Subject: RF matching box for our plasma etchers

We build plasma etchers and need an automatic RF matching box between a 50 ohm generator and the chamber's electrode. It must retune itself as the plasma changes. We expect to take 300 a year. This is a mid-priced product: an idle etcher costs us more than the last saving on the box.

It carries 2 kW at a fixed 13.56 MHz. The load moves between 2 - j35 and 3 - j78 ohm; allow for 40 A rms and 4 kV peak at the output. When tuned, it may reflect 20 W at most. It must cross its whole tuning range in 5 s and know its setting after a power cut. We also want a reading of the electrode's DC bias.

The box slides sideways on to our feed tube (80 mm d9, entering 55 mm), which carries its weight and returns the current. On the tube's axis a sprung 4 mm plug needs a socket 10 mm deep in a contact 17 mm across. A chamber bracket steadies the box with two M3 screws, 28 mm apart, 270 mm below the tube's axis and 62 mm towards the connector end. That end also has two soft stops, 16 mm across and 109 mm apart, which meet our frame with up to 100 N each.

Connectors: type N for RF, BNC for the bias, 9, 25 and 37-way D types, a three-pin interlock loop, a MIL-DTL-5015 shell 18 mains inlet (100 to 200 V) and an M6 earth.

Two people install it, so 20 kg is the limit, and any one handle must hold the whole box. Once installed it may be 270 mm wide, including its handles and whatever takes the tube, 620 mm long and 560 mm high.

The room is at 5 to 40 C, without cooling water. No vent may admit a 6 mm rod. RF must stop before the access cover, or the cover over the RF plug, has moved 5 mm.

# The design

**What the plasma asks of the network**

The frequency is fixed, so the network itself must move. An L network needs only two variable parts: a capacitor across the input, and a series arm of coil and capacitor.

For 2 - j35 ohm the Q is √(50/2 - 1) = 4.9. Before strays, that takes about 1,150 pF across the input and 150 pF in series. For 3 - j78 ohm the values are about 930 and 350 pF. At 40 A the load is only 2,000/40² = 1.25 ohm, which takes about 1,470 pF. A load capacitor of 150 to 1,500 pF and a tune capacitor of 50 to 500 pF cover all three, the last one narrowly.

The coil has six turns at 42 mm radius over 138 mm. The long-coil formula gives 1.82 uH, and an end factor of 0.79 brings it to about 1.43 uH. With its leads it comes to 1.45 uH, or 124 ohm. At 40 A that is 40 × 1.414 × 124 = 7.0 kV peak across the coil. If the load's own reactance drops near zero, the tune capacitor sees almost as much, so it is a 9 kV working type.

Air capacitors would be cheaper. At 7 kV, though, a gap near 4.7 mm is prudent, and 500 pF then takes some 27 gaps between 100 mm square plates. With 1 mm plates that is about 155 mm long, before the rotor swings out. The vacuum type is 73 mm across and 115 mm long.

**Two rooms, one above the other**

Kilovolts and signal wiring share the case, so a sheet shelf at 171 mm height parts them: controls below, RF above. An upright partition parallel to the access cover would also part them, but one room would then hide behind the other. With the shelf, one lid opens both.

The capacitors lie lengthwise, one above the other, with the coil between them. The coil clears the tune capacitor by 12 mm. A cross wall carries both capacitors, the motors and the fan, so the network is built on the bench and slides in from the rear.

The load capacitor stands on four silvered brass posts, which are its earth return. The tune capacitor stands on four PEEK posts of the same 12 × 75 mm. A PEEK comb carries every turn of the coil. The two screws that join it to its posts are brass, since steel runs hot in the coil's field.

**Hanging on the feed tube**

A brass sleeve takes the tube. Its mouth opens to 83 mm, and an 80 mm seat, 8 mm long, centres it at the bottom. Three canted-coil springs carry the return current, about 13 A each. A clamp band would also conduct, but its screw would have to be tightened behind the box, between it and the chamber.

The sleeve's 124 mm flange would stand 12 mm above the case, so it has a flat at 49 mm from the axis. Seven M5 screws hold it to a 5 mm output plate, which gives them 5 mm of thread.

At the 20 kg limit, with the weight at the case's middle, the lever to the middle of the sleeve's bore is 125 mm. That is 196 × 0.125 = 24.5 N m, or about 91 N of push on the bracket 270 mm below. The 58 mm offset along the case adds about 41 N across the two M3 screws.

The output rod is silvered copper in a PTFE bush. Skin depth is 18 um, so 20 um of silver carries most of the current.

**Turning the capacitors and remembering where they are**

Ten turns in 5 s is 120 rpm against 200 N mm, slow enough for a stepper to drive directly. The frame 56 motor holds 1,200 N mm with 2.8 A in both phases. On a sine of 1.75 A peak it holds 1,200 × 1.75/(2.8 × √2) = 530 N mm. I count on half of that, 265, when it runs.

A PEEK coupling insulates each motor, and an Oldham coupling takes up misalignment. The PEEK piece also carries 34 teeth, which drive a 50-tooth gear on a ten-turn potentiometer. The full range uses 6.8 of its turns, so the position survives a power cut. An incremental encoder on the motor would need a homing run.

**Sensing the match and the bias**

The feed rod is 10 mm across and leaves the sensor can through a 23 mm hole: 60 × ln 2.3 = 50 ohm. A PEEK post locks the rod, and a 0.5 mm copper link gives between rod and capacitor, so the N jack's contact bears no load. A choke and a 100:1 divider bring the DC bias to the BNC jack.

**Covers that stop the RF**

Taking off the hood or the lid releases a lever switch in the generator's loop. These switches have only about 0.8 mm between click and stop, so they sit in slots with 3 mm of adjustment. The top panel has one screw driven from inside, so it comes off only after the lid.

The hood has a floor too, because fingers that came in from below could loosen the plug with the RF on. An angled plug sends its cable down through a slot in this floor, which is open towards the panel so that the hood slides on over the cable. At 11 mm the slot takes RG-393, 9.9 mm across, but doesn't let a 12 mm test finger through. A slim finger might still squeeze in between cable and panel, so a slider must close that gap.

**Moving the heat without water**

At full current the losses are about 170 W, an estimate. A 92 mm fan blows along the coil. The air then sinks through the shelf and leaves low at the rear. With an estimated 58 m3/h the air warms by about 9 K.

**Making 300 a year**

That volume doesn't repay press tools or castings. Panels and brackets are laser-cut and bent from aluminium 5052, with an inside radius of one thickness: 2 mm for the case, 1.5 mm for small shields. They get a conductive conversion coat, because anodising would insulate the return path. Clinched nuts give thin sheet real threads.

Rods, posts, sleeve and bush are turned. Gears are hobbed, with hubs smaller than the tooth roots so that the hob runs out freely. The coil is wound from tube and its ends are pressed flat.

Capacitors, motors, Oldham couplings, potentiometers, fan, supply, connectors, switches, springs and folding handles are bought.

**Order of assembly**

1. Fit supply, filter and control board to the bottom panel.
2. Add the output plate with sleeve and bush, then the shelf.
3. Add the wired front panel, then the feed rod, soldered to its jack.
4. Slide in the network on its wall, and screw the comb to its posts.
5. Fit the output rod and bolt up both RF joints. A 5 mm pin through each rod takes the screw's torque.
6. Close rear, top, lid and hood.

**Check against the brief**

- Size: met, 243.5 × 555 × 503.5 mm over sleeve, hood and folded handles, against 270 × 620 × 560 mm.
- Mass: 17.5 kg by estimate, to be weighed.
- One handle holds the box: each is rated 300 N against 196 N; the sheet round its screws is to be tested.
- Tuning range: to be tested; the sums above fit it, but leave out strays, which must be worked out first.
- 2 kW, 40 A and 4 kV: to be tested, above all at the 12 mm gap beside the coil.
- 20 W reflected, and retuning by itself: to be tested.
- Range crossed in 5 s: to be tested; the running torque margin is only 265/200 = 1.3.
- Setting kept after a power cut, and bias reading: provided; accuracy to be tested.
- Tube, plug, bracket and connectors: met, with an 80 mm seat in a bore 55 mm deep, a 4 mm socket 10 mm deep in a 17 mm contact, M3 holes 28 mm apart at 270 and 62 mm, and every connector asked for. The supply's 100 to 200 V range is to be confirmed.
- Stops: spacing met, 109 mm; the posts are 16 mm across but their acetal tips 13.8 mm, so the tips must grow or the buyer agree; 100 N puts about 1.2 MPa on the acetal face, and the 2 mm panel behind it is to be tested.
- 40 C room: the coil should reach about 110 C by estimate; to be tested.
- Vents: met, slots 5 mm wide against a 6 mm rod.
- RF off within 5 mm: missed if the hood tilts. With its top edge 5 mm out, its pin moves only 5 × 6/86 = 0.35 mm, but the switch is set 0.4 mm past its click. With the lid's rear edge 5 mm out, the striker moves 0.6 mm, barely more. Each cover needs a second switch in series at its far edge; then it is to be tested, as it depends on careful switch setting. That no finger gets past the cable to the plug is to be tested too.
- Price: not costed.

Two more weak spots stay open. The bolted RF joints need retightening, once a year to begin with; the buyer must say if that suits. The short seat lets the box tilt slightly until the bracket is screwed up; whether it bears the 24.5 N m till then must be worked out.

design.py (build123d, millimetres) builds the pieces and their assembly, and ends with product, the parts list, where each made piece names the folder of its shop programs. Its other words: bodies: what moves as one, the first standing still; joins: how the copies of a body hold; joints: a tree, each at 0 in the pose drawn; stops: copies that meet at the end of a range; couples: gears, screws, belts and cables; followers: pushed along until they touch; order: each copy with the way it comes from, and how far; show: about six seconds of the product at work; part_of: the larger machine; yearly: how many are made in a year; spec: the ratings, loads, sizes and flows of such a product; harnesses: wires and cables with their ends, holds and runs, cut to length. Part 1 of 3:

FILE: design.py
"""RF automatic matching box, 13.56 MHz, 2 kW: an L network with two motor-driven vacuum capacitors."""
from collections import namedtuple
from math import acos, cos, pi, radians, sin, sqrt, tan

from build123d import *

EAST, WEST, AFT, FORE, UP, DOWN = (1, 0, 0), (-1, 0, 0), (0, 1, 0), (0, -1, 0), (0, 0, 1), (0, 0, -1)
CUT, FLIP = Mode.SUBTRACT, Rot(180, 0, 0)
PLAY, SLIP, SETTING = 0.2, 0.02, 3

# Case
W, L, H = 175, 480, 500
T, THIN, PLATE_T = 2, 1.5, 5
INSIDE = W - T - PLATE_T
MID = PLATE_T + INSIDE / 2
FLANGE, EDGE = 18, 9
ROW_Y, ROW_Z = (75, 185, 295, 405), (30, 140, 250, 360, 470)
END_SCREW_X = (MID - 51, MID + 51)
SHELF_Z, SHELF_FLANGE, SHELF_TAB, SHELF_TAB_X = 171, 16, 20, 98
WALL_Y, WALL_Z = 415, 126
VENT_SLOT, VENT_GRID = (36, 5), (40, 8, 3, 12)
CLEAR = {2: 2.4, 2.5: 2.9, 3: 3.4, 4: 4.5, 5: 5.5, 6: 6.6}
FLAT_HEAD, SINK, SINK_HOLE = {3: 5.6, 4: 7.5}, {3: 6.3, 4: 8.4}, {3: 3.5, 4: 5.6}  # DIN 965; the countersink takes the head's rim too
NUT_HOLE, SMALL_NUT_HOLE, STANDOFF_D, STANDOFF_H, BOSS_D, GROMMET_D = 5.4, 4.2, 4.2, 12, 7.1, 25

# Handles, stop posts, hood
HANDLE, HANDLE_T, HANDLE_PITCH, HANDLE_WELL, HANDLE_DEPTH = (112, 70), 3.5, (102, 59), (93, 50), 14
HANDLE_HOLE = [size + 1 for size in HANDLE_WELL]
BAIL, BAIL_T, BAIL_ARM, BAIL_GAP = (89, 46), 8, 7, 67
BAIL_AXIS = Pos(0, (BAIL[1] - BAIL_T) / 2, HANDLE_T - BAIL_T / 2) * Rot(0, -90, 0)
HANDLE_Y, HANDLE_X, HANDLE_Z = (70, 350), 121, 372
STOP_D, STOP_H, STOP_FLOOR, TIP_D, TIP_H, TIP_FLOOR, TIP_SINK = 16, 11, 6, 14, 7, 3, 6
HOOD_W, HOOD_H, HOOD_D, HOOD_LIP, HOOD_Z, SEAM = 56, 70, 75, 16, 183, 0.4
CABLE_SLOT = (11, 55)  # passes a 10 mm cable, but no 12 mm test finger
PIN_D, PIN_L, THUMB_D, THUMB_H = 4, 12, 9, 12

# Connector panel
INPUT_X, INPUT_Z = 44, 196
BREAKER_WINDOW, BREAKER_DEPTH, BREAKER_BODY, BREAKER_PITCH, BAY_PITCH = (57, 44), 16, (36, 26), 46, (40, 60)
BREAKER_BEZEL, BREAKER_L, BREAKER_TABS, TAB_L = 3, 30, (18, 16), 8
SPARE_WINDOW, BLANK, BLANK_PITCH = (14, 42), (30, 62), (20, 52)
D_SUB = {9: (25, 16.3), 25: (47, 38.4), 37: (63.5, 54.8)}  # IEC 60807-3: screw centres, shell width
D_SHELL_H, D_PITCH, D_ROWS, D_FRONT, D_BACK = 7.9, 2.77, 2.84, 6.2, 8
RS232 = (2, 3, 5)  # TIA-574: data to the terminal, data from it, ground
Socket = namedtuple("Socket", "side t pitch screw barrel length bore boss circle contacts pin")
MAINS_SOCKET = Socket(35, 3, 27, 3, 28.6, 20, 24, 26, 10, 4, 2.4)  # MIL-DTL-5015 box receptacle, shell 18
LOOP_SOCKET = Socket(30, 2, 23, 3, 21, 15, 17.5, 19, 8, 3, 1.6)
N_JACK = Socket(25.4, 2, 18.3, 3, 15.88, 19, 8.1, 15, 0, 1, 3)  # IEC 61169-16 type N, 5/8-24 UNEF
BNC_JACK = Socket(17.5, 2, 12.7, 2.5, 9.6, 19, 8.3, 9, 0, 1, 2)  # IEC 61169-8
SOCKET_BACK = 11

# Output
OUT_Y, OUT_Z = 182, 450
SLEEVE_D, SLEEVE_L, SLEEVE_BORE, SLEEVE_FLOOR = 96, 65, 80, 10
SLEEVE_FLANGE, SLEEVE_FLANGE_T, SLEEVE_FLAT, SLEEVE_PCD = 124, 6, 49, 112
SLEEVE_MOUTH, SLEEVE_RELIEF, SLEEVE_CONE, SLEEVE_SEAT = 83, 80.6, 6, 8
SLEEVE_INSIDE = [(SLEEVE_MOUTH, SLEEVE_L), (SLEEVE_RELIEF, SLEEVE_L - SLEEVE_CONE), (SLEEVE_RELIEF, SLEEVE_FLOOR + SLEEVE_SEAT + SLEEVE_CONE),
                 (SLEEVE_BORE, SLEEVE_FLOOR + SLEEVE_SEAT), (SLEEVE_BORE, SLEEVE_FLOOR)]  # entry cone, relieved lands, short seat
GROOVES, GROOVE_W, GROOVE_D, SPRING_D = (35, 45, 55), 2.6, 84, 2.5
PORT_D, BUSH_D, BUSH_T, BUSH_HUB, BUSH_L = 60, 72, 5, 26, 40
ROD_D, ROD_L, ROD_STEM, ROD_SOCKET = 17, 62, 12, (4, 10, 9)

# Network and drives
DRIVE_X, LOAD_Z, TUNE_Z = 76, 220, 422
LOAD_CAP, TUNE_CAP, CAP_SHAFT, CAP_SHAFT_L, CAP_PITCH = (73, 140), (73, 115), 6, 20, 30
POST_D, POST_L, POST_PITCH, POST_TAP = 12, 75, 68, 14
MOUNT, MOUNT_T, MOUNT_BORE, MOUNT_R, MOUNT_TAB = 84, 3, 24, 8, 20
CAP_Y = WALL_Y - POST_L - MOUNT_T
LOAD_Y, TUNE_Y = CAP_Y - LOAD_CAP[1], CAP_Y - TUNE_CAP[1]
TUBE_D, TUBE_WALL, COIL_R, COIL_TURNS, COIL_LEG, LUG_L, LUG_END = 10, 1, 42, 6, 54, 24, 10  # 1.45 uH with its leads
COMB_L, COMB_T, COMB_H, COMB_SCREW_AT, NOTCH_W, NOTCH_DEPTH = 214, 12, 40, 18, 12, 10.7
COIL_X, COIL_Z, COIL_L = PLATE_T + POST_L + COMB_T / 2, 327, LOAD_CAP[1] - 2 * TUBE_WALL
COIL_PITCH, BREATHER_D, BREATHER_AT = COIL_L / COIL_TURNS, 2, 14
NOTCHES = [TUBE_WALL + COIL_PITCH * (k + 0.75) for k in range(COIL_TURNS)]
LUG_X, LUG_REACH = COIL_X - COIL_R, COIL_LEG - LUG_END
FEED_D, FEED_CUP, ROD_TAP, STRAP_RIM, TOMMY_D, TOMMY_AT, CUP_VENT = 10, (3.1, 6), 12, 12, 5, 20, 1.5
FEED_POST_D, FEED_POST_H, FEED_EYE_Z = 16, 38, INPUT_Z - SHELF_Z + PLAY / 2
LINK_T, LINK_RISE = 0.5, 40
FEED_Y, FEED_END = SOCKET_BACK - FEED_CUP[1], LOAD_Y - THIN - LINK_RISE
FEED_L = FEED_END - FEED_Y
MODULE, PINION_TEETH, WHEEL_TEETH, GEAR_W, BACKLASH, GEAR_GAP = 1, 34, 50, 6, 0.15, 7
HUB_D, STUB_D, WHEEL_L, BORE_L, SET_L, SET_AT = 20, 8, 15, 14, 8, 9.5
OLDHAM_D, OLDHAM_L, OLDHAM_HUB = 20, 22, 7
COUPLING_L = POST_L + MOUNT_T - CAP_SHAFT_L - OLDHAM_L + 2 * OLDHAM_HUB - GEAR_GAP
MOTOR, MOTOR_L, MOTOR_PITCH, MOTOR_PILOT, MOTOR_SHAFT, SHAFT_FLAT = 56.4, 56, 47.14, 38.1, 6.35, 0.5  # NEMA 23
MOTOR_FLANGE, MOTOR_SOCKET = 5, (-35, 0, -50)
POT_D, POT_L, POT_BUSH, POT_SHAFT = 22, 19, 9, 6
FAN, FAN_T, FAN_PITCH, FAN_FLANGE, FAN_BORE, FAN_HUB = 92, 38, 82.5, 4, 88.2, 37
GRILLE_SLOT, GRILLE_ROWS, CHOKE_D, CHOKE_L = 6, range(-40, 41, 8), 19, 110
CHOKE_TAGS = [(-CHOKE_D / 2 - 5, 0, 12), (-CHOKE_D / 2 - 5, 0, CHOKE_L - 4)]  # cold, hot
THERMOSTAT_AT, THERMOSTAT_PITCH, THERMOSTAT_T = (50, -20), 24, 0.6
LOCK4_T, LOCK_T, WASHER_T, NUT6_T = 0.9, 1.6, 1.6, 5.2

# Controls
PCB_T, PCB_HOLE = 1.6, 3.2
PINOUT = {"J1": "VIN GND",
          "J2": "M1A2 M1A1 M1B1 M1B2 M2A2 M2A1 M2B1 M2B2 +24V GND TACHO",
          "J3": "+5V POS1 GND +5V POS2 GND LOOP_D LOOP_E",
          "J4": "PRESET_P PRESET_N MATCHED_E MATCHED_C MON1 MON2 GND TX0 RX0 GND RX1 TX1 GND",
          "J5": "LOAD_UP LOAD_DOWN TUNE_UP TUNE_DOWN MANUAL PENDANT_5V GND HOLD_P HOLD_N",
          "J6": "+5V GND MAG PHASE LEVEL",
          "J7": "LOOP_C LOOP_E"}
CONTROL_SIZE, CONTROL_GRID = (100, 160), (90, 75, 2, 3)
SENSOR_SIZE, SENSOR_SHIFT, SENSOR_GRID, SENSOR_EYE, CT_D = (70, 42), 14, (34, 34, 2, 2), 14, 24
BIAS_SIZE, BIAS_GRID = (23, 138), (15, 129, 2, 2)
SHIELD_W, SHIELD_H, SHIELD_L, SHIELD_PITCH, SHIELD_DROP = 32, 23, 106, 45, 21
CAN_X, CAN_Y, CAN_W, CAN_H, CAN_FOOT = 58, 66, 84, 50, 14
BAR_D, BAR_R, BAR_H, BAR_TAP, LONG_BAR, SHORT_BAR = 6, 9, 30, 8, 141, 60
STRIKER_Y, STRIKER_Z, STRIKER_REACH, STRIKER_FLAG, STRIKER_NOTCH = (59, 132), (67, 154), 25, 4, 16
RIB_Y, RIB_L = 266, 140
SWITCH, SWITCH_PITCH, SPACER_L, LEVER_AT, LEVER_TOP, LEVER_PIVOT = (19.8, 10.2, 6.4), 9.5, 11, 6, 8.7, (-9, 7.3)
NUT_PLATE, NUT_PLATE_T = (18, 7), 3
SWITCH_TAGS = (-8, 0.8, 8)  # common, normally open, normally closed
SUPPLY, SUPPLY_PITCH, FILTER, FILTER_PITCH = (99, 82, 30), (74, 62), (35, 43, 29), 54
FILTER_TABS, FILTER_FOOT = (18, 20), 1
SUPPLY_TERMINALS = [(41, 9.5 * k - 33.25, 19.5) for k in range(5)]  # L, N, earth, 0 V, +24 V


def sites(way, points):
    """Places whose z axis points the given way."""
    return [Plane(p, (0, way[0], 0) if way[0] else EAST, way).location for p in points]


def site(way, *point):
    return sites(way, [point])[0]


def on_panel(*points):
    return sites(FORE, [(x, 0, z) for x, z in points])


def grid(places, dx, dy, nx=2, ny=2):
    return [p * q for p in places for q in GridLocations(dx, dy, nx, ny).local_locations]


def pair(places, dx):
    return grid(places, dx, 0, 2, 1)


def lift(places, by):
    return [p * Pos(0, 0, by) for p in places]


def behind(places, by):
    return [p * Pos(0, 0, -by) * FLIP for p in places]


# Places of the sheets
FRONT, REAR = site(FORE, MID, 0, H / 2), site(AFT, MID, L, H / 2)
TOP, BOTTOM = site(UP, MID, L / 2, H), site(DOWN, MID, L / 2, 0)
LID, PLATE = site(EAST, W, L / 2, H / 2), site(WEST, 0, L / 2, H / 2)
SHELF, WALL = site(UP, MID, 0, SHELF_Z), site(FORE, MID, WALL_Y, WALL_Z)
STRIKER, CAN = site(EAST, W - T, STRIKER_Y[0], sum(STRIKER_Z) / 2), site(AFT, CAN_X, CAN_Y, SHELF_Z + CAN_H / 2)
RIB = site(EAST, W - T, RIB_Y, sum(ROW_Z[2:4]) / 2)

# Places of the fittings
LID_HANDLES = sites(EAST, [(W, y, HANDLE_Z) for y in HANDLE_Y])
TOP_HANDLES = [Pos(HANDLE_X, y, H) * Rot(0, 0, 90) for y in HANDLE_Y]
HANDLES = LID_HANDLES + TOP_HANDLES
STOPS = on_panel((19, 451), (128, 451))
INPUT, HOOD_PIN = on_panel((INPUT_X, INPUT_Z), (79, 154))
HOOD, LID_PORT = site(FORE, INPUT_X, -HOOD_D, HOOD_Z), site(EAST, W, 49, 28)
MAINS, LOOP, MONITOR, EARTH = on_panel((99, 40), (125, 109), (109, 235), (156, 180))
BREAKER_BAY, SPARE, BIAS_SEAT = on_panel((44, 46), (151, 224), (133, 364))
BRACKET, BLANK_AT, SHIELD = lift([BREAKER_BAY, SPARE, BIAS_SEAT * Pos(0, -SHIELD_DROP)], -T)
BREAKER = BREAKER_BAY * Pos(0, 0, -BREAKER_DEPTH)
SOCKETS = [(INPUT, N_JACK), (MAINS, MAINS_SOCKET), (LOOP, LOOP_SOCKET), (MONITOR, BNC_JACK)]
D_PLACES = {9: on_panel((140, 153), (144, 51), (144, 31)), 25: on_panel((80, 108)), 37: on_panel((124, 70))}
D_SEATS = {pins: lift(places, -T) for pins, places in D_PLACES.items()}
BOSSES = on_panel((79, 424), (64, 334))
OUTPUT = site(WEST, 0, OUT_Y, OUT_Z)
POST_SCREWS, PLATE_FIXINGS = sites(WEST, [(0, 133, 344), (0, 186, 360)]), pair([site(WEST, 0, 120, 180)], 28)

# Places inside
DRIVES = sites(FORE, [(DRIVE_X, WALL_Y, z) for z in (LOAD_Z, TUNE_Z)])
POT_SEATS = [p * Pos(MODULE * (PINION_TEETH + WHEEL_TEETH) / 2, 0) for p in DRIVES]
MOTORS, POTS, COUPLINGS, WHEELS = lift(DRIVES, -T), lift(POT_SEATS, -T), lift(DRIVES, GEAR_GAP), lift(POT_SEATS, GEAR_GAP)
POSTS, MOUNTS, CAPS = grid(DRIVES, POST_PITCH, POST_PITCH), lift(DRIVES, POST_L), lift(DRIVES, POST_L + MOUNT_T)
COIL = Plane((COIL_X, LOAD_Y + TUBE_WALL, COIL_Z), WEST, AFT).location
COMB, COMB_POSTS = Plane((COIL_X, CAP_Y, COIL_Z + COIL_R + TUBE_D / 2), FORE, UP).location, behind(POST_SCREWS, PLATE_T)
FEED, FEED_POST = site(AFT, INPUT_X, FEED_Y, INPUT_Z), Pos(INPUT_X, 100, SHELF_Z) * Rot(0, 0, 90)
CHOKE = behind(BOSSES, STANDOFF_H)[0] * Rot(0, 0, 90)
IN_STRAP, OUT_STRAP = site(FORE, DRIVE_X, LOAD_Y, LOAD_Z), site(FORE, DRIVE_X, TUNE_Y, TUNE_Z)
LINK = Plane((DRIVE_X, LOAD_Y - THIN, LOAD_Z), (INPUT_X - DRIVE_X, 0, INPUT_Z - LOAD_Z), FORE).location
FAN_SEAT, THERMOSTAT = site(FORE, COIL_X, WALL_Y, COIL_Z), CAPS[0] * Pos(*THERMOSTAT_AT) * Rot(0, 0, 90)
FAN_AT = behind([FAN_SEAT], T)[0]  # blows along the coil
SHELF_VENT, REAR_VENTS = site(UP, MID, 165, SHELF_Z), sites(AFT, [(MID, L, COIL_Z), (MID, L, WALL_Z / 2)])
CONTROL, SUPPLY_AT, FILTER_AT = Pos(114, 200, STANDOFF_H), Pos(60, 370, T) * Rot(0, 0, -90), Pos(35, 170, T)
SENSOR, BIAS = behind([INPUT, BIAS_SEAT], STANDOFF_H)
SWITCH_Z = SHELF_Z - T - SPACER_L
SWITCHES = [Plane((HOOD_PIN.position.X + PIN_D / 2 - LEVER_AT, PIN_L - T + LEVER_TOP, SWITCH_Z), EAST, DOWN).location,
            Plane((W - T - STRIKER_REACH - LEVER_TOP, STRIKER_Y[0] + T - LEVER_AT, SWITCH_Z), AFT, DOWN).location]
SPACERS = lift(pair(SWITCHES, SWITCH_PITCH), -SPACER_L)
TRUNK_X, TRUNK_Y = (31, 147), 453
SHELF_GROMMETS, WALL_GROMMETS = sites(UP, [(80, 45, SHELF_Z), (126, 272, SHELF_Z)]), sites(UP, [(x, TRUNK_Y, WALL_Z + T) for x in TRUNK_X])
PANEL_BARS, SHORT_BARS = on_panel((MID, 142), (MID, 93)), on_panel((120, 80), (120, 14))
WALL_BARS = [Plane((x, WALL_Y, z), UP, FORE).location for x in TRUNK_X for z in (220, 380)]
SHELF_BARS = [Plane((x, 330, SHELF_Z), AFT, UP).location for x in TRUNK_X]
LONG_BARS = PANEL_BARS + WALL_BARS + SHELF_BARS
EARTH_STUDS = sites(UP, [(80, 85, 0), (52, 275, 0)])

# Places of the screws
SEAMS = {"front": [(EDGE, z) for z in ROW_Z], "rear": [(L - EDGE, z) for z in ROW_Z],
         "top": [(y, H - EDGE) for y in ROW_Y], "bottom": [(y, EDGE) for y in ROW_Y],
         "shelf": [(y, SHELF_Z - EDGE) for y in ROW_Y], "wall": [(WALL_Y + EDGE, z) for z in ROW_Z[1:]]}
LID_TO = {k: sites(EAST, [(W, *p) for p in row]) for k, row in SEAMS.items()}
LID_TO["striker"] = grid([site(EAST, W, 99, 106)], 46, 60)
LID_TO["rib"] = sites(EAST, [(W, RIB_Y + EDGE, z) for z in ROW_Z[2:4]])
PLATE_TO = {k: sites(WEST, [(0, *p) for p in row if p != (ROW_Y[1], H - EDGE)]) for k, row in SEAMS.items()}
TOP_LOCK = [site(EAST, PLATE_T + T, ROW_Y[1], H - EDGE)]  # driven from inside, so the top comes off only after the interlocked lid
TOP_TO = {k: sites(UP, [(x, SEAMS[k][0][0], H) for x in END_SCREW_X]) for k in ("front", "wall", "rear")}
BOTTOM_TO = {k: sites(DOWN, [(x, SEAMS[k][0][0], 0) for x in END_SCREW_X]) for k in ("front", "rear")}
LID_SCREWS, PLATE_SCREWS, TOP_SCREWS, BOTTOM_SCREWS = (sum(to.values(), []) for to in (LID_TO, PLATE_TO, TOP_TO, BOTTOM_TO))
LID_HANDLE_SCREWS, TOP_HANDLE_SCREWS = (lift(grid(h, *HANDLE_PITCH), HANDLE_T) for h in (LID_HANDLES, TOP_HANDLES))
SHIELD_SCREWS = pair([BIAS_SEAT], SHIELD_PITCH)
THUMB_SCREWS = lift(on_panel((INPUT_X, 226), (80, 209), (80, 185)), T)
FIXING_POINTS = grid(on_panel((MID, 332)), 70, 72, 3, 3)
NUTS = {k: behind(LID_TO[k] + TOP_TO.get(k, []) + BOTTOM_TO.get(k, []), 2 * T) + behind(PLATE_TO.get(k, []), PLATE_T + T) for k in LID_TO}
NUTS["front"] += behind(FIXING_POINTS, T) + behind(THUMB_SCREWS, 2 * T)
NUTS["top"] += behind(TOP_HANDLE_SCREWS, HANDLE_T + T)
NUTS["lid"], NUTS["shield"] = behind(LID_HANDLE_SCREWS, HANDLE_T + T), behind(SHIELD_SCREWS, T + THIN)
MOTOR_NUTS, FAN_NUTS = grid(DRIVES, MOTOR_PITCH, MOTOR_PITCH), grid([FAN_SEAT], FAN_PITCH, FAN_PITCH)
NUTS["wall"] += MOTOR_NUTS + FAN_NUTS
INPUT_SCREWS, MAINS_SCREWS, LOOP_SCREWS, MONITOR_SCREWS = (lift(grid([p], s.pitch, s.pitch), s.t) for p, s in SOCKETS)
JACK_POSTS = [p for n in D_SUB for p in pair(D_PLACES[n], D_SUB[n][0])]
BAY_SCREWS, BREAKER_SCREWS, BLANK_SCREWS = grid([BREAKER_BAY], *BAY_PITCH), lift(pair([BREAKER], BREAKER_PITCH), 3), grid([SPARE], *BLANK_PITCH)
STOP_SCREWS, BOND_SCREW = lift(STOPS, STOP_FLOOR + TIP_FLOOR), on_panel((136, 181))
TAB_SCREW, SHELF_SCREWS = on_panel((SHELF_TAB_X, SHELF_Z - EDGE)), pair([site(AFT, MID, WALL_Y + T, SHELF_Z - EDGE)], 60)
PANEL_BAR_SCREWS = pair(PANEL_BARS, LONG_BAR) + pair(SHORT_BARS, SHORT_BAR)
WALL_BAR_SCREWS, SHELF_BAR_SCREWS = pair(WALL_BARS, LONG_BAR), pair(SHELF_BARS, LONG_BAR)
CAN_SCREWS = pair([site(UP, CAN_X, CAN_Y + CAN_FOOT / 2, SHELF_Z + THIN)], 60)
MOTOR_WASHERS, THERMOSTAT_SCREWS = behind(MOTOR_NUTS, T + MOTOR_FLANGE), lift(pair([THERMOSTAT], THERMOSTAT_PITCH), THERMOSTAT_T)
CONTROL_SCREWS, SENSOR_SCREWS, BIAS_SCREWS = (lift(p, PCB_T) for p in (
    grid([CONTROL], *CONTROL_GRID), grid([SENSOR], *SENSOR_GRID), grid([BIAS], *BIAS_GRID)))
FLOOR_STANDOFFS, PANEL_STANDOFFS = (lift(p, -PCB_T - STANDOFF_H) for p in (CONTROL_SCREWS, SENSOR_SCREWS + BIAS_SCREWS))
FLOOR_SCREWS = behind(grid([SUPPLY_AT], *SUPPLY_PITCH), T)  # they may enter the supply by 2 at most
FILTER_SCREWS = behind(grid([FILTER_AT], 0, FILTER_PITCH, 1, 2), T)
FILTER_NUTS = behind(FILTER_SCREWS, T + FILTER_FOOT)
SWITCH_SCREWS = lift(SPACERS, SPACER_L + SWITCH[2])
WALL_POST_WASHERS, MOUNT_WASHERS = behind(POSTS, T), lift(POSTS, POST_L + MOUNT_T)
CAP_WASHERS, FAN_SCREWS = behind(grid(CAPS, CAP_PITCH, CAP_PITCH), MOUNT_T), behind(FAN_NUTS, T + FAN_T)
COMB_WASHERS, COMB_END = lift(COMB_POSTS, POST_L + COMB_T), [COMB * site(WEST, -MOUNT_T, 0, -COMB_SCREW_AT)]
FEED_FOOT, FEED_SET = behind([FEED_POST], T), lift([FEED_POST], INPUT_Z - SHELF_Z + FEED_D / 2 + SET_L)
M4_SEATS = WALL_POST_WASHERS + MOUNT_WASHERS + CAP_WASHERS + MOTOR_WASHERS + COMB_END + FEED_FOOT
SMALL_NUTS = {"front": behind([q for p, s in SOCKETS[:3] for q in grid([p], s.pitch, s.pitch)] + STOPS + BOND_SCREW, T),
              "bracket": behind(BAY_SCREWS, T + THIN) + behind(BREAKER_SCREWS, BREAKER_BEZEL + THIN), "blank": behind(BLANK_SCREWS, 2 * T),
              "shelf": behind(TAB_SCREW + SHELF_SCREWS, 2 * T) + behind(CAN_SCREWS, THIN + T)}
MOTOR_SETS, POT_SETS = ([p * Pos(0, d / 2 - SHAFT_FLAT + SET_L, SET_AT) * Rot(-90, 0, 0) for p in hubs]
                        for hubs, d in ((COUPLINGS, MOTOR_SHAFT), (WHEELS, POT_SHAFT)))
SLEEVE_WASHERS = [OUTPUT * Rot(0, 0, 45 * k) * Pos(0, SLEEVE_PCD / 2, SLEEVE_FLANGE_T) for k in range(1, 8)]
LOAD_LAP, TUNE_LAP = LINK * Pos(0, 0, LINK_T), OUT_STRAP * Pos(0, 0, THIN)
FEED_LAP, ROD_LAP = site(AFT, INPUT_X, FEED_END + LINK_T, INPUT_Z), site(EAST, BUSH_L + THIN, OUT_Y, OUT_Z)
COIL_LAPS = [site(FORE, LUG_X, LOAD_Y - THIN, COIL_Z - LUG_REACH), site(AFT, LUG_X, CAP_Y + MOUNT_T, COIL_Z + LUG_REACH)]
STRAP_LAPS = [LOAD_LAP, TUNE_LAP, FEED_LAP, ROD_LAP]
LUG_BACKS = behind(COIL_LAPS[:1], THIN + 2 * TUBE_WALL) + behind(COIL_LAPS[1:], MOUNT_T + 2 * TUBE_WALL)
COIL_NUTS = lift(LUG_BACKS, WASHER_T)
EARTH_WASHERS = [EARTH, EARTH * Pos(0, 0, LOCK_T + NUT6_T)]
EARTH_NUTS, STUD_NUTS = lift(EARTH_WASHERS, LOCK_T), lift(EARTH_STUDS, T)
STOCK = {
    "Case screw": LID_SCREWS + PLATE_SCREWS + TOP_SCREWS + BOTTOM_SCREWS + LID_HANDLE_SCREWS + TOP_HANDLE_SCREWS + SHIELD_SCREWS + FILTER_SCREWS,
    "Clinch nut": sum(NUTS.values(), []),
    "Small clinch nut": sum(SMALL_NUTS.values(), []),
    "Flange screw": MAINS_SCREWS + BREAKER_SCREWS,
    "Post washer": M4_SEATS + COMB_WASHERS, "Post screw": POST_SCREWS, "Fan screw": FAN_SCREWS, "Top lock screw": TOP_LOCK,
    "Pan screw": INPUT_SCREWS + LOOP_SCREWS + BAY_SCREWS + BLANK_SCREWS + BOND_SCREW + TAB_SCREW
    + SHELF_SCREWS + PANEL_BAR_SCREWS + WALL_BAR_SCREWS + SHELF_BAR_SCREWS + CAN_SCREWS + THERMOSTAT_SCREWS
    + CONTROL_SCREWS + SENSOR_SCREWS + BIAS_SCREWS,
    "Cap screw": lift(M4_SEATS, LOCK4_T), "Comb screw": lift(COMB_WASHERS, LOCK4_T),
    "Set screw": MOTOR_SETS + POT_SETS + FEED_SET,
    "Standoff": FLOOR_STANDOFFS + PANEL_STANDOFFS,
    "Lap washer": STRAP_LAPS + COIL_LAPS + LUG_BACKS, "Lock washer": lift(STRAP_LAPS + COIL_LAPS, WASHER_T) + EARTH_WASHERS,
    "Strap screw": lift(STRAP_LAPS, WASHER_T + LOCK_T), "Coil screw": lift(COIL_LAPS, WASHER_T + LOCK_T),
    "Nut M6": COIL_NUTS + EARTH_NUTS,
    "Nut M4": STUD_NUTS + FILTER_NUTS,
    "Sleeve washer": SLEEVE_WASHERS, "Sleeve screw": lift(SLEEVE_WASHERS, 1),
    "Floor screw": FLOOR_SCREWS, "Switch screw": SWITCH_SCREWS, "Jack screw": MONITOR_SCREWS, "Jack post": JACK_POSTS,
    "Stop screw": STOP_SCREWS, "Thumb screw": THUMB_SCREWS, "Pot nut": POT_SEATS, "Jack nut": behind(MONITOR_SCREWS, BNC_JACK.t + T),
}


# Features
def at(frame, places):
    """Places of the product, seen from the piece that stands at frame."""
    return Locations(*[frame.inverse() * p for p in places])


def drill(frame, places, d, reach=6):
    with at(frame, places):
        Hole(d / 2, reach)


def countersink(frame, places, size=4):
    with at(frame, places):
        CounterSinkHole(SINK_HOLE[size] / 2, SINK[size] / 2, PLATE_T + 1, 90)


def window(frame, places, size, r):
    with BuildSketch(*[Plane(frame.inverse() * p) for p in places]) as opening:
        RectangleRounded(*size, r)
    extrude(opening.sketch, T, both=True, mode=CUT)


def vents(frame, places):
    with BuildSketch(*[Plane(frame.inverse() * p) for p in places]) as slots:
        with GridLocations(*VENT_GRID):
            SlotOverall(*VENT_SLOT)
    extrude(slots.sketch, T, both=True, mode=CUT)


def setting_slots(frame, places, d, turn=0):
    with BuildSketch(*[Plane(frame.inverse() * p) for p in places]) as slots:
        SlotCenterToCenter(SETTING, d, turn)
    extrude(slots.sketch, T, both=True, mode=CUT)


def disc(d, z0, z1, mode=Mode.ADD):
    with Locations((0, 0, (z0 + z1) / 2)):
        Cylinder(d / 2, abs(z1 - z0), mode=mode)


def block(size, z0, z1, centre=(0, 0), r=0, mode=Mode.ADD):
    with BuildSketch(Plane((*centre, z0), EAST, UP)) as outline:
        RectangleRounded(*size, r) if r else Rectangle(*size)
    extrude(outline.sketch, z1 - z0, UP, mode=mode)


def cross_hole(d, z, way=EAST):
    with Locations(site(way, 0, 0, z)):
        Hole(d / 2)


def hexagon(flats, z0, z1, mode=Mode.ADD):
    with BuildSketch(Plane.XY.offset(z0)) as outline:
        RegularPolygon(flats / 2, 6, major_radius=False)
    extrude(outline.sketch, z1 - z0, UP, mode=mode)


def folded(plane, points, width, t=T):
    """Sheet along a middle line, bent at an inside radius of one thickness."""
    with BuildSketch(plane) as section:
        with BuildLine():
            FilletPolyline(*points, radius=1.5 * t)
        trace(line_width=t)
    extrude(section.sketch, width / 2, both=True)


def channel(plane, across, leg, width, t=T):
    """A U with its outer face on z = 0."""
    side = (across - t) / 2
    folded(plane, [(-side, -leg), (-side, -t / 2), (side, -t / 2), (side, -leg)], width, t)


def hat(plane, across, depth, overall, width, t=T):
    """A top hat with its feet on z = 0."""
    side, floor = (across - t) / 2, t / 2 - depth
    folded(plane, [(-overall / 2, -t / 2), (-side, -t / 2), (-side, floor), (side, floor), (side, -t / 2), (overall / 2, -t / 2)], width, t)


def rim(part, d, z):
    return [e for e in part.edges().filter_by(GeomType.CIRCLE) if abs(e.radius - d / 2) + abs(e.arc_center.Z - z) < 0.01]


def d_shape(plane, width, height, depth, mode=Mode.ADD):
    with BuildSketch(plane) as outline:
        Trapezoid(width + 0.1 * height, height, 80, rotation=180)
        fillet(outline.vertices(), 0.3 * height)
    extrude(outline.sketch, depth, plane.z_dir, mode=mode)


def teeth(count, phase=0):
    """Involute spur teeth, 20 degree pressure angle."""
    pitch_r, alpha = MODULE * count / 2, radians(20)
    base, root, tip = pitch_r * cos(alpha), pitch_r - 1.25 * MODULE, pitch_r + MODULE
    start = max(base, root)

    def point(r, k, side):
        a = acos(min(1, base / r))
        half = pi / 2 / count - BACKLASH / 2 / pitch_r + tan(alpha) - alpha - tan(a) + a
        angle = 2 * pi * (k + phase) / count + side * half
        return r * cos(angle), r * sin(angle)

    with BuildSketch() as outline:
        with BuildLine():
            for k in range(count):
                for side in (-1, 1):
                    ThreePointArc(*[point(r, k, side) for r in (start, pitch_r, tip)])
                    if root < base:
                        Line(point(root, k, side), point(base, k, side))
                ThreePointArc(*[point(tip, k, side) for side in (-1, 0, 1)])
                Line(point(root, k, 1), point(root, k + 1, -1))
        make_face()
    extrude(outline.sketch, GEAR_W, UP)


# Case
def end_tray():
    channel(Plane.XZ, INSIDE, FLANGE, H - 6 * T)
    channel(Plane.YZ, H - 2 * T, FLANGE, INSIDE - 4 * T)


def long_channel():
    channel(Plane.XZ, INSIDE, FLANGE, L - 2 * FLANGE)
    for end in (-1, 1):
        block((INSIDE, FLANGE), -T, 0, (0, end * (L - FLANGE) / 2))
        for side in (-1, 1):
            block((6 * T, 3), -FLANGE, 0, (side * INSIDE / 2, end * (L / 2 - FLANGE)), 1, CUT)  # bend relief


def make_front_panel():
    with BuildPart() as panel:
        end_tray()
        window(FRONT, [BREAKER_BAY], BREAKER_WINDOW, 1)
        window(FRONT, [SPARE], SPARE_WINDOW, 1)
        for pins, (_, width) in D_SUB.items():
            for place in D_PLACES[pins]:
                d_shape(Plane(FRONT.inverse() * place), width + 2.4, D_SHELL_H + 2.4, -T, CUT)
        for place, size in SOCKETS:
            drill(FRONT, [place], size.boss + 0.5)
        drill(FRONT, MONITOR_SCREWS, CLEAR[BNC_JACK.screw])
        drill(FRONT, JACK_POSTS + BAY_SCREWS + BLANK_SCREWS + TAB_SCREW + PANEL_BAR_SCREWS, CLEAR[3])
        drill(FRONT, SMALL_NUTS["front"], SMALL_NUT_HOLE)
        drill(FRONT, [EARTH, HOOD_PIN], CLEAR[6])
        drill(FRONT, NUTS["front"], NUT_HOLE)
        drill(FRONT, NUTS["lid"] + NUTS["top"], 12)  # notches for the handles' nuts
        drill(FRONT, PANEL_STANDOFFS, STANDOFF_D)
        drill(FRONT, BOSSES, BOSS_D)
        countersink(FRONT, SHIELD_SCREWS)
    return panel.part


def make_rear_panel():
    with BuildPart() as panel:
        end_tray()
        vents(REAR, REAR_VENTS)
        drill(REAR, NUTS["rear"], NUT_HOLE)
    return panel.part


def make_top_panel():
    with BuildPart() as panel:
        long_channel()
        window(TOP, TOP_HANDLES, HANDLE_HOLE, 3)
        drill(TOP, NUTS["top"], NUT_HOLE)
        drill(TOP, lift(SLEEVE_WASHERS[::6], -SLEEVE_FLANGE_T - PLATE_T), CLEAR[6])
        drill(TOP, TOP_LOCK, CLEAR[4])
        countersink(TOP, TOP_SCREWS)
    return panel.part


def make_bottom_panel():
    with BuildPart() as panel:
        long_channel()
        drill(BOTTOM, NUTS["bottom"], NUT_HOLE)
        drill(BOTTOM, FLOOR_STANDOFFS, STANDOFF_D)
        drill(BOTTOM, EARTH_STUDS, 4)
        countersink(BOTTOM, BOTTOM_SCREWS + FILTER_SCREWS)
        countersink(BOTTOM, FLOOR_SCREWS, 3)
    return panel.part


def make_lid():
    with BuildPart() as lid:
        block((L, H), -T, 0, r=2)
        window(LID, LID_HANDLES, HANDLE_HOLE, 3)
        drill(LID, NUTS["lid"], NUT_HOLE)
        drill(LID, [LID_PORT], CLEAR[4])
        countersink(LID, LID_SCREWS)
    return lid.part


def make_output_plate():
    with BuildPart() as plate:
        block((L, H), -PLATE_T, 0, r=2)
        drill(PLATE, [OUTPUT], PORT_D)
        drill(PLATE, lift(SLEEVE_WASHERS, -SLEEVE_FLANGE_T), 5)
        drill(PLATE, lift(TOP_LOCK, -T), 4)
        drill(PLATE, PLATE_FIXINGS, 3)
        countersink(PLATE, PLATE_SCREWS + POST_SCREWS)
    return plate.part


def make_shelf():  # shields the controls from the RF room
    with BuildPart() as shelf:
        first, last = FLANGE + T, WALL_Y - 2 * T
        channel(Plane.XZ.offset(-(first + last) / 2), INSIDE, SHELF_FLANGE, last - first)
        folded(Plane.YZ, [(T + 0.5, -T / 2), (WALL_Y - T / 2, -T / 2), (WALL_Y - T / 2, -SHELF_FLANGE)], INSIDE - 4 * T)
        block((SHELF_TAB + 2 * T, 8 * T), -T, 0, (SHELF_TAB_X - MID, 0), 1, CUT)  # bend relief
        folded(Plane.YZ.offset(SHELF_TAB_X - MID), [(1.5 * T, -SHELF_FLANGE), (1.5 * T, -T / 2), (first, -T / 2)], SHELF_TAB)
        vents(SHELF, [SHELF_VENT])
        window(SHELF, [site(EAST, W - T, STRIKER_Y[0] + T / 2, SHELF_Z - SHELF_FLANGE)], (STRIKER_NOTCH, STRIKER_NOTCH), 2)  # lets the lid striker pass
        drill(SHELF, NUTS["shelf"], NUT_HOLE)
        drill(SHELF, SMALL_NUTS["shelf"], SMALL_NUT_HOLE)
        drill(SHELF, SHELF_BAR_SCREWS, CLEAR[3])
        setting_slots(SHELF, SPACERS, CLEAR[2], 90)  # each switch is set 0.4 past its click
        drill(SHELF, FEED_FOOT, CLEAR[4])
        drill(SHELF, SHELF_GROMMETS, GROMMET_D)
    return shelf.part


def make_drive_wall():  # its long foot parts the fan's intake from the exhaust
    with BuildPart() as wall:
        tall, sides = H - T - WALL_Z, H - FLANGE - 3 * T - WALL_Z
        folded(Plane.YZ, [(T / 2, WALL_Y + 2 * T - L), (T / 2, -T / 2), (tall - T / 2, -T / 2), (tall - T / 2, -FLANGE)], INSIDE - 4 * T)
        channel(Plane.XZ.offset(-2 * T - sides / 2), INSIDE, FLANGE, sides)
        with BuildSketch(Plane(WALL.inverse() * FAN_SEAT)):
            for y in GRILLE_ROWS:
                length = round(sqrt((FAN_BORE / 2) ** 2 - y ** 2)) - T
                with Locations((0, y)), GridLocations(length + 2 * T, 0, 2, 1):
                    SlotOverall(length, GRILLE_SLOT)
        extrude(amount=T, both=True, mode=CUT)
        drill(WALL, NUTS["wall"], NUT_HOLE)
        drill(WALL, DRIVES, MOTOR_PILOT + 0.3)
        drill(WALL, POT_SEATS, POT_BUSH + 0.2)
        drill(WALL, SHELF_SCREWS + WALL_BAR_SCREWS, CLEAR[3])
        drill(WALL, POSTS, CLEAR[4])
        drill(WALL, WALL_GROMMETS, GROMMET_D)
    return wall.part


def make_input_hood():  # closed below except for the RF cable's slot
    with BuildPart() as hood:
        t, bend = T, 2 * T
        side, roof, foot = (HOOD_W - t) / 2, (HOOD_H - t) / 2, t / 2 - HOOD_D
        folded(Plane.XZ.offset(t), [(-HOOD_W / 2, -t / 2), (side, -t / 2), (side, foot), (HOOD_W / 2 + HOOD_LIP, foot)], HOOD_H - bend, t)
        folded(Plane.YZ, [(-HOOD_H / 2, -t / 2), (roof, -t / 2), (roof, foot), (HOOD_H / 2 + HOOD_LIP, foot)], HOOD_W - 2 * bend, t)
        folded(Plane.XY.offset(-HOOD_D / 2), [(-side, 0), (-side, roof), (HOOD_W / 2, roof)], HOOD_D - 6 * t, t)
        block((t, bend - SEAM), 3 * t - HOOD_D, -3 * t, (side, HOOD_H / 2 - bend))  # both cheeks reach on to narrow the seams, which stay unwelded
        folded(Plane.XY.offset(-(HOOD_D + t + SEAM) / 2), [(-side, HOOD_H / 2 - 3 * t), (-side, -roof), (side - 1.5 * t, -roof)], HOOD_D - t - SEAM, t)
        block((CABLE_SLOT[0], 2 * t), -HOOD_D, CABLE_SLOT[1] - HOOD_D, (0, -roof), mode=CUT)  # open towards the panel, so the hood slides on over the cable
        drill(HOOD, THUMB_SCREWS, CLEAR[4])
        drill(HOOD, [HOOD_PIN], PIN_D)
    return hood.part


def make_breaker_bracket():  # a pocket shut on all sides, so that nothing reaches the mains behind the window
    (w, h), t = BREAKER_WINDOW, THIN
    depth, end = BREAKER_DEPTH - T + t, (w + t) / 2
    floor, relief = t / 2 - depth, 2 * t + SEAM - depth
    with BuildPart() as bracket:
        hat(Plane.YZ, h + 2 * t, depth, BAY_PITCH[1] + 12, w + 2 * t, t)
        for x in (-end, end):
            block((3 * t, 2 * h), -depth, relief, (x, 0), mode=CUT)
            block((t, h - SEAM), relief, -SEAM, (x, 0))
        folded(Plane.XZ, [(-end, -SEAM), (-end, floor), (end, floor), (end, -SEAM)], h - 2 * t, t)
        window(BRACKET, [BREAKER], [size + 2 * PLAY for size in BREAKER_BODY], 0.5)
        drill(BRACKET, SMALL_NUTS["bracket"], SMALL_NUT_HOLE)
    return bracket.part


def make_blanking_plate():
    with BuildPart() as plate:
        block(BLANK, -T, 0, r=2)
        drill(BLANK_AT, SMALL_NUTS["blank"], SMALL_NUT_HOLE)
    return plate.part


def make_divider_shield():  # covers the divider's low end and its plug
    with BuildPart() as shield:
        hat(Plane.XZ, SHIELD_W, SHIELD_H, SHIELD_PITCH + 14, SHIELD_L, THIN)
        window(SHIELD, lift(FIXING_POINTS, -T), (12, 12), 2)  # notch for a nut of the panel
        drill(SHIELD, NUTS["shield"], NUT_HOLE)
    return shield.part


def make_sensor_can():
    with BuildPart() as can:
        t, leg, side = THIN, CAN_Y - T - 0.5, (CAN_H - THIN) / 2
        channel(Plane.XZ, CAN_W, leg, CAN_H - 4 * t, t)
        folded(Plane.YZ, [(side, CAN_FOOT), (side, -t / 2), (-side, -t / 2), (-side, -leg)], CAN_W - 4 * t, t)
        drill(CAN, [site(AFT, INPUT_X, CAN_Y, INPUT_Z)], 2.3 * FEED_D)  # 50 ohm round the feed rod
        drill(CAN, CAN_SCREWS, CLEAR[3])
    return can.part


def make_lid_striker():  # presses the lid's interlock switch
    with BuildPart() as striker:
        folded(Plane.XZ, [(T / 2, -STRIKER_REACH), (T / 2, -T / 2), (STRIKER_Y[1] - STRIKER_Y[0], -T / 2)], STRIKER_Z[1] - STRIKER_Z[0])
        with BuildSketch(Plane.YZ), Locations(((STRIKER_Z[1] - STRIKER_Z[0]) / 2, -STRIKER_REACH)):  # the flag's ramp can't hook on the shelf
            Polygon((0, 0), (STRIKER_FLAG, 0), (STRIKER_FLAG, STRIKER_FLAG), (0, 4 * STRIKER_FLAG), align=None)
        extrude(amount=T, dir=EAST)
        drill(STRIKER, NUTS["striker"], NUT_HOLE)
    return striker.part


def make_switch_nut_plate():
    with BuildPart() as plate:
        block(NUT_PLATE, -NUT_PLATE_T, 0, r=1)
        with GridLocations(SWITCH_PITCH, 0, 2, 1):
            Hole(1)
    return plate.part


def make_lid_rib():  # stiffens the lid
    with BuildPart() as rib:
        folded(Plane.XZ, [(T / 2, -FLANGE), (T / 2, -T / 2), (FLANGE, -T / 2)], RIB_L)
        drill(RIB, NUTS["rib"], NUT_HOLE)
    return rib.part


def lacing_bar(span):
    with BuildPart() as bar:
        with BuildLine(Plane.XZ):
            FilletPolyline((-span / 2, 0), (-span / 2, BAR_H), (span / 2, BAR_H), (span / 2, 0), radius=BAR_R)
        with BuildSketch(Plane((-span / 2, 0, 0))):
            Circle(BAR_D / 2)
        sweep()
        with GridLocations(span, 0, 2, 1):
            disc(3, 0, BAR_TAP, CUT)
    return bar.part


def make_long_lacing_bar():
    return lacing_bar(LONG_BAR)


def make_short_lacing_bar():
    return lacing_bar(SHORT_BAR)


def make_stop_post():
    with BuildPart() as post:
        disc(STOP_D, 0, STOP_H)
        chamfer(rim(post, STOP_D, 0), 1)
        disc(TIP_D, STOP_FLOOR, STOP_H, CUT)
        disc(CLEAR[3], 0, STOP_FLOOR, CUT)
    return post.part


def make_stop_tip():
    with BuildPart() as tip:
        disc(TIP_D - PLAY, 0, TIP_H)
        chamfer(rim(tip, TIP_D - PLAY, TIP_H), 1)
        with Locations((0, 0, TIP_H)):
            CounterBoreHole(CLEAR[3] / 2, TIP_SINK / 2, TIP_H - TIP_FLOOR)
    return tip.part


# RF path
def make_output_sleeve():  # slides over the chamber's 80 d9 feed tube and carries the return current
    with BuildPart() as sleeve:
        disc(SLEEVE_FLANGE, 0, SLEEVE_FLANGE_T)
        disc(SLEEVE_D, 0, SLEEVE_L)
        disc(PORT_D, 0, SLEEVE_L, CUT)
        disc(BUSH_D, 0, BUSH_T, CUT)
        with BuildSketch(Plane.XZ):
            Polygon((0, SLEEVE_FLOOR), (0, SLEEVE_L), *[(d / 2, z) for d, z in SLEEVE_INSIDE], align=None)
        revolve(mode=CUT)
        chamfer(rim(sleeve, SLEEVE_D, SLEEVE_L), 1)
        for z in GROOVES:  # seats of the contact springs
            disc(GROOVE_D, z, z + GROOVE_W, CUT)
        split(bisect_by=Plane.XZ.offset(-SLEEVE_FLAT))
        drill(OUTPUT, SLEEVE_WASHERS, CLEAR[5], SLEEVE_FLANGE_T)
    return sleeve.part


def make_output_bush():
    with BuildPart() as bush:
        disc(BUSH_D - PLAY, 0, BUSH_T)
        disc(PORT_D - 2 * PLAY, -PLATE_T, 0)
        disc(BUSH_HUB, -BUSH_L, 0)
        disc(ROD_STEM, -BUSH_L, BUSH_T, CUT)
        cross_hole(TOMMY_D + 1, TOMMY_AT - BUSH_L)
    return bush.part


def make_output_rod():
    with BuildPart() as rod:
        disc(ROD_D, BUSH_T, ROD_L)
        disc(ROD_STEM - PLAY, -BUSH_L, BUSH_T)
        chamfer(rim(rod, ROD_D, ROD_L), 1)
        with Locations((0, 0, ROD_L)):
            CounterSinkHole(ROD_SOCKET[0] / 2, ROD_SOCKET[2] / 2, ROD_SOCKET[1], 90)
        disc(6, -BUSH_L, ROD_TAP - BUSH_L, CUT)
        cross_hole(TOMMY_D, TOMMY_AT - BUSH_L)  # a pin through bush and rod holds it while the strap is tightened
    return rod.part


def make_feed_rod():
    with BuildPart() as rod:
        disc(FEED_D, 0, FEED_L)
        disc(FEED_CUP[0], 0, FEED_CUP[1], CUT)
        disc(6, FEED_L - ROD_TAP, FEED_L, CUT)
        cross_hole(CUP_VENT, FEED_CUP[1] - CUP_VENT)  # vents the cup and shows the solder
        cross_hole(TOMMY_D, FEED_L - TOMMY_AT)  # for a pin that keeps the screw's torque off the jack
    return rod.part


def make_feed_post():  # carries the feed rod and locks it, so that the jack's contact bears no load
    with BuildPart() as post:
        disc(FEED_POST_D, 0, FEED_POST_H)
        disc(4, 0, POST_TAP, CUT)
        disc(4, FEED_EYE_Z, FEED_POST_H, CUT)
        cross_hole(FEED_D + PLAY, FEED_EYE_Z)
    return post.part


def make_feed_link():  # gives between feed rod and load capacitor
    with BuildPart() as link:
        reach, low, high = (LINK.inverse() * FEED_LAP).position.X, LINK_T / 2, LINK_RISE - LINK_T / 2
        folded(Plane.XZ, [(-STRAP_RIM, low), (reach / 2, low), (reach / 2, high), (reach + STRAP_RIM, high)], 2 * STRAP_RIM, LINK_T)
        corners = link.edges().filter_by(Axis.Z).group_by(Axis.X)
        fillet(corners[0] + corners[-1], 8)
        drill(LINK, [LOAD_LAP, FEED_LAP], CLEAR[6])
    return link.part


def make_input_strap():  # joins load capacitor and coil
    with BuildPart() as strap:
        x, y, _ = (IN_STRAP.inverse() * COIL_LAPS[0]).position
        with BuildSketch():
            SlotCenterPoint((x / 2, y / 2), (x, y), 2 * STRAP_RIM)
        extrude(amount=THIN, dir=UP)
        drill(IN_STRAP, [LOAD_LAP, COIL_LAPS[0]], CLEAR[6])
    return strap.part


def make_output_strap():
    with BuildPart() as strap:
        x, rise = BUSH_L + THIN / 2 - DRIVE_X, OUT_Z - TUNE_Z
        folded(Plane.XZ.offset(-rise / 2), [(STRAP_RIM, THIN / 2), (x, THIN / 2), (x, TUNE_Y - OUT_Y + STRAP_RIM)], rise + 2 * STRAP_RIM, THIN)
        fillet(strap.edges().filter_by(Axis.Z).group_by(Axis.X)[-1] + strap.edges().filter_by(Axis.X).group_by(Axis.Z)[-1], 8)
        setting_slots(OUT_STRAP, [TUNE_LAP, ROD_LAP], CLEAR[6])
    return strap.part


def make_coil():
    lug_t, lug_w = 2 * TUBE_WALL, pi * (TUBE_D - TUBE_WALL) / 2 + TUBE_WALL
    neck, straight = COIL_LEG - LUG_L, COIL_LEG - LUG_L - 1.2 * TUBE_D
    start = Plane((COIL_R, 0, 0), EAST, FORE)
    with BuildPart() as leg:
        disc(TUBE_D, 0, straight)
        disc(TUBE_D - lug_t, 0, straight, CUT)
        for wall, mode in ((0, Mode.ADD), (lug_t, CUT)):
            with BuildSketch(Plane.XY.offset(straight)):
                SlotOverall(TUBE_D - wall - 0.05, TUBE_D - wall - 0.2)
            with BuildSketch(Plane.XY.offset(neck)):
                SlotOverall(lug_w - wall, max(lug_t - wall, 0.2))
            loft(mode=mode)
        with BuildSketch(Plane.XY.offset(neck)):
            SlotOverall(lug_w, lug_t)
        extrude(amount=LUG_L)
        cross_hole(CLEAR[6], LUG_REACH, AFT)
        cross_hole(BREATHER_D, BREATHER_AT, AFT)  # plugged for plating, and the lug's seam stopped off, so that no bath gets in
    with BuildPart() as coil:
        with BuildLine():
            Helix(COIL_PITCH, COIL_L, COIL_R)
        with BuildSketch(start):
            Circle(TUBE_D / 2)
            Circle(TUBE_D / 2 - TUBE_WALL, mode=CUT)
        sweep(is_frenet=True)
    legs = copies(leg.part, [start.location, site(AFT, COIL_R, 0, COIL_L)])
    return coil.part.fuse(*legs, tol=0.001)


def make_coil_comb():  # every turn of the coil hangs in a notch
    with BuildPart() as comb:
        block((COMB_L, COMB_T), -COMB_H, 0, (COMB_L / 2, 0))
        with BuildSketch(Plane.XZ), Locations(*[(x, 0) for x in NOTCHES]):
            SlotOverall(2 * NOTCH_DEPTH, NOTCH_W, 90)
        extrude(amount=COMB_T, both=True, mode=CUT)
        drill(COMB, COMB_WASHERS, CLEAR[5], COMB_T)
        drill(COMB, COMB_END, 4, MOUNT_T + POST_TAP)
    return comb.part


def mount_plate():
    block((MOUNT, MOUNT), 0, MOUNT_T, r=MOUNT_R)
    disc(MOUNT_BORE, 0, MOUNT_T, CUT)
    for pitch in (POST_PITCH, CAP_PITCH):
        with GridLocations(pitch, pitch, 2, 2):
            Hole(CLEAR[4] / 2)


def make_load_mount():
    x, y = THERMOSTAT_AT
    with BuildPart() as plate:
        block((3 * MOUNT_TAB, MOUNT + 2 * y), 0, MOUNT_T, (x - MOUNT_TAB, y), MOUNT_R)  # carries the thermostat
        mount_plate()
        drill(MOUNTS[0], THERMOSTAT_SCREWS, 3)
    return plate.part


def make_tune_mount():
    with BuildPart() as plate:
        for lap, size in ((COIL_LAPS[1], 6), (COMB_END[0], 4)):
            x, y, _ = (MOUNTS[1].inverse() * lap).position
            block((MOUNT_TAB, 3 * MOUNT_TAB), 0, MOUNT_T, (x, y + MOUNT_TAB), MOUNT_R)
            drill(MOUNTS[1], [lap], CLEAR[size])
        mount_plate()
    return plate.part


def make_earth_post():
    with BuildPart() as post:
        disc(POST_D, 0, POST_L)
        disc(4, 0, POST_TAP, CUT)
        disc(4, POST_L - POST_TAP, POST_L, CUT)
    return post.part


def make_insulating_post():
    return make_earth_post()


def set_screw_hole():
    with Locations(site(AFT, 0, 0, SET_AT)):
        disc(4, 0, HUB_D / 2, CUT)

def make_drive_coupling():  # insulates motor from capacitor; its pinion drives the position sensor
    with BuildPart() as coupling:
        teeth(PINION_TEETH)
        disc(HUB_D, 0, COUPLING_L - OLDHAM_HUB)
        disc(STUB_D - SLIP, 0, COUPLING_L)
        disc(MOTOR_SHAFT, 0, BORE_L, CUT)
        set_screw_hole()
    return coupling.part


def make_sensor_gear():
    with BuildPart() as gear:
        teeth(WHEEL_TEETH, 0.5)
        disc(HUB_D, 0, WHEEL_L)
        disc(POT_SHAFT, 0, WHEEL_L, CUT)
        set_screw_hole()
    return gear.part


# Boards
def bare_board(size, holes, shift=0, eye=0):
    with BuildPart() as board:
        block(size, 0, PCB_T, (shift, 0))
        with GridLocations(*holes):
            Hole(PCB_HOLE / 2)
        if eye:
            Hole(eye / 2)
    return board.part


def make_control_board():
    return bare_board(CONTROL_SIZE, CONTROL_GRID)


def make_sensor_board():
    return bare_board(SENSOR_SIZE, SENSOR_GRID, SENSOR_SHIFT, SENSOR_EYE)


def make_divider_board():
    return bare_board(BIAS_SIZE, BIAS_GRID)


# Bought units. Round sockets, filter, supply and capacitors are drawn in one with their insulated terminals
def make_handle_tray():
    with BuildPart() as tray:
        block(HANDLE, 0, HANDLE_T, r=5)
        fillet(tray.edges().group_by(Axis.Z)[-1], 1.5)
        block(HANDLE_WELL, -HANDLE_DEPTH, 0, r=3)
        block((BAIL[0] + 1.6, BAIL[1] + 0.8), 1.5 - HANDLE_DEPTH, HANDLE_T, (0, -0.35), 0.8, CUT)
        block((BAIL_GAP - 1, 11), 1.5 - HANDLE_DEPTH, HANDLE_T, (0, BAIL_AXIS.position.Y))
        with Locations(BAIL_AXIS):
            Cylinder(2, BAIL_GAP + 12)
        with Locations((0, 10 - BAIL[1] / 2)):
            disc(10, 1 - HANDLE_DEPTH, HANDLE_T - BAIL_T)
        countersink(Pos(), grid([Pos(0, 0, HANDLE_T)], *HANDLE_PITCH))
    return tray.part


def make_handle_bail():
    inner, grip, knuckle = BAIL[0] / 2 - BAIL_ARM, BAIL_ARM - BAIL[1] / 2, BAIL[1] / 2 - 10
    with BuildPart() as bail:
        block(BAIL, HANDLE_T - BAIL_T, HANDLE_T)
        fillet(bail.edges().filter_by(Axis.X).group_by(Axis.Y)[-1], BAIL_T / 2 - 0.05)
        fillet(bail.edges().filter_by(Axis.Z).group_by(Axis.Y)[0], 2)
        with BuildSketch(Plane.XY.offset(HANDLE_T)) as opening:
            with BuildLine():
                Polyline((-inner, grip), (-inner, knuckle), (inner, knuckle), (inner, grip))
                ThreePointArc((inner, grip), (0, grip + 4), (-inner, grip))
            make_face()
            fillet(opening.vertices().group_by(Axis.Y)[0], 4)
            with Locations((0, knuckle)):
                Rectangle(BAIL_GAP, 22)
        extrude(amount=-BAIL_T, dir=UP, mode=CUT)
        with Locations(BAIL_AXIS):
            Cylinder(2.05, BAIL_GAP + 13, mode=CUT)
    return bail.part


def round_socket(size):
    """Square-flange socket; its contacts run from the mouth to solder cups at the back."""
    with BuildPart() as socket:
        block((size.side, size.side), 0, size.t, r=2)
        disc(size.barrel, 0, size.length)
        chamfer(rim(socket, size.barrel, size.length), 0.4)
        disc(size.boss, -3, 0)
        disc(size.bore, size.length - 10, size.length, CUT)
        with GridLocations(size.pitch, size.pitch, 2, 2):
            Hole(size.screw / 2 + 0.1)
        with PolarLocations(size.circle / 2, size.contacts, 45):
            disc(size.pin, -SOCKET_BACK, size.length - 4)
        if size is BNC_JACK:
            disc(11.5, 0, 6)
            with Locations(site(EAST, 0, 0, size.length - 4)):
                for side in (-1, 1):
                    disc(2, side * 4.4, side * 5.5)
    return socket.part
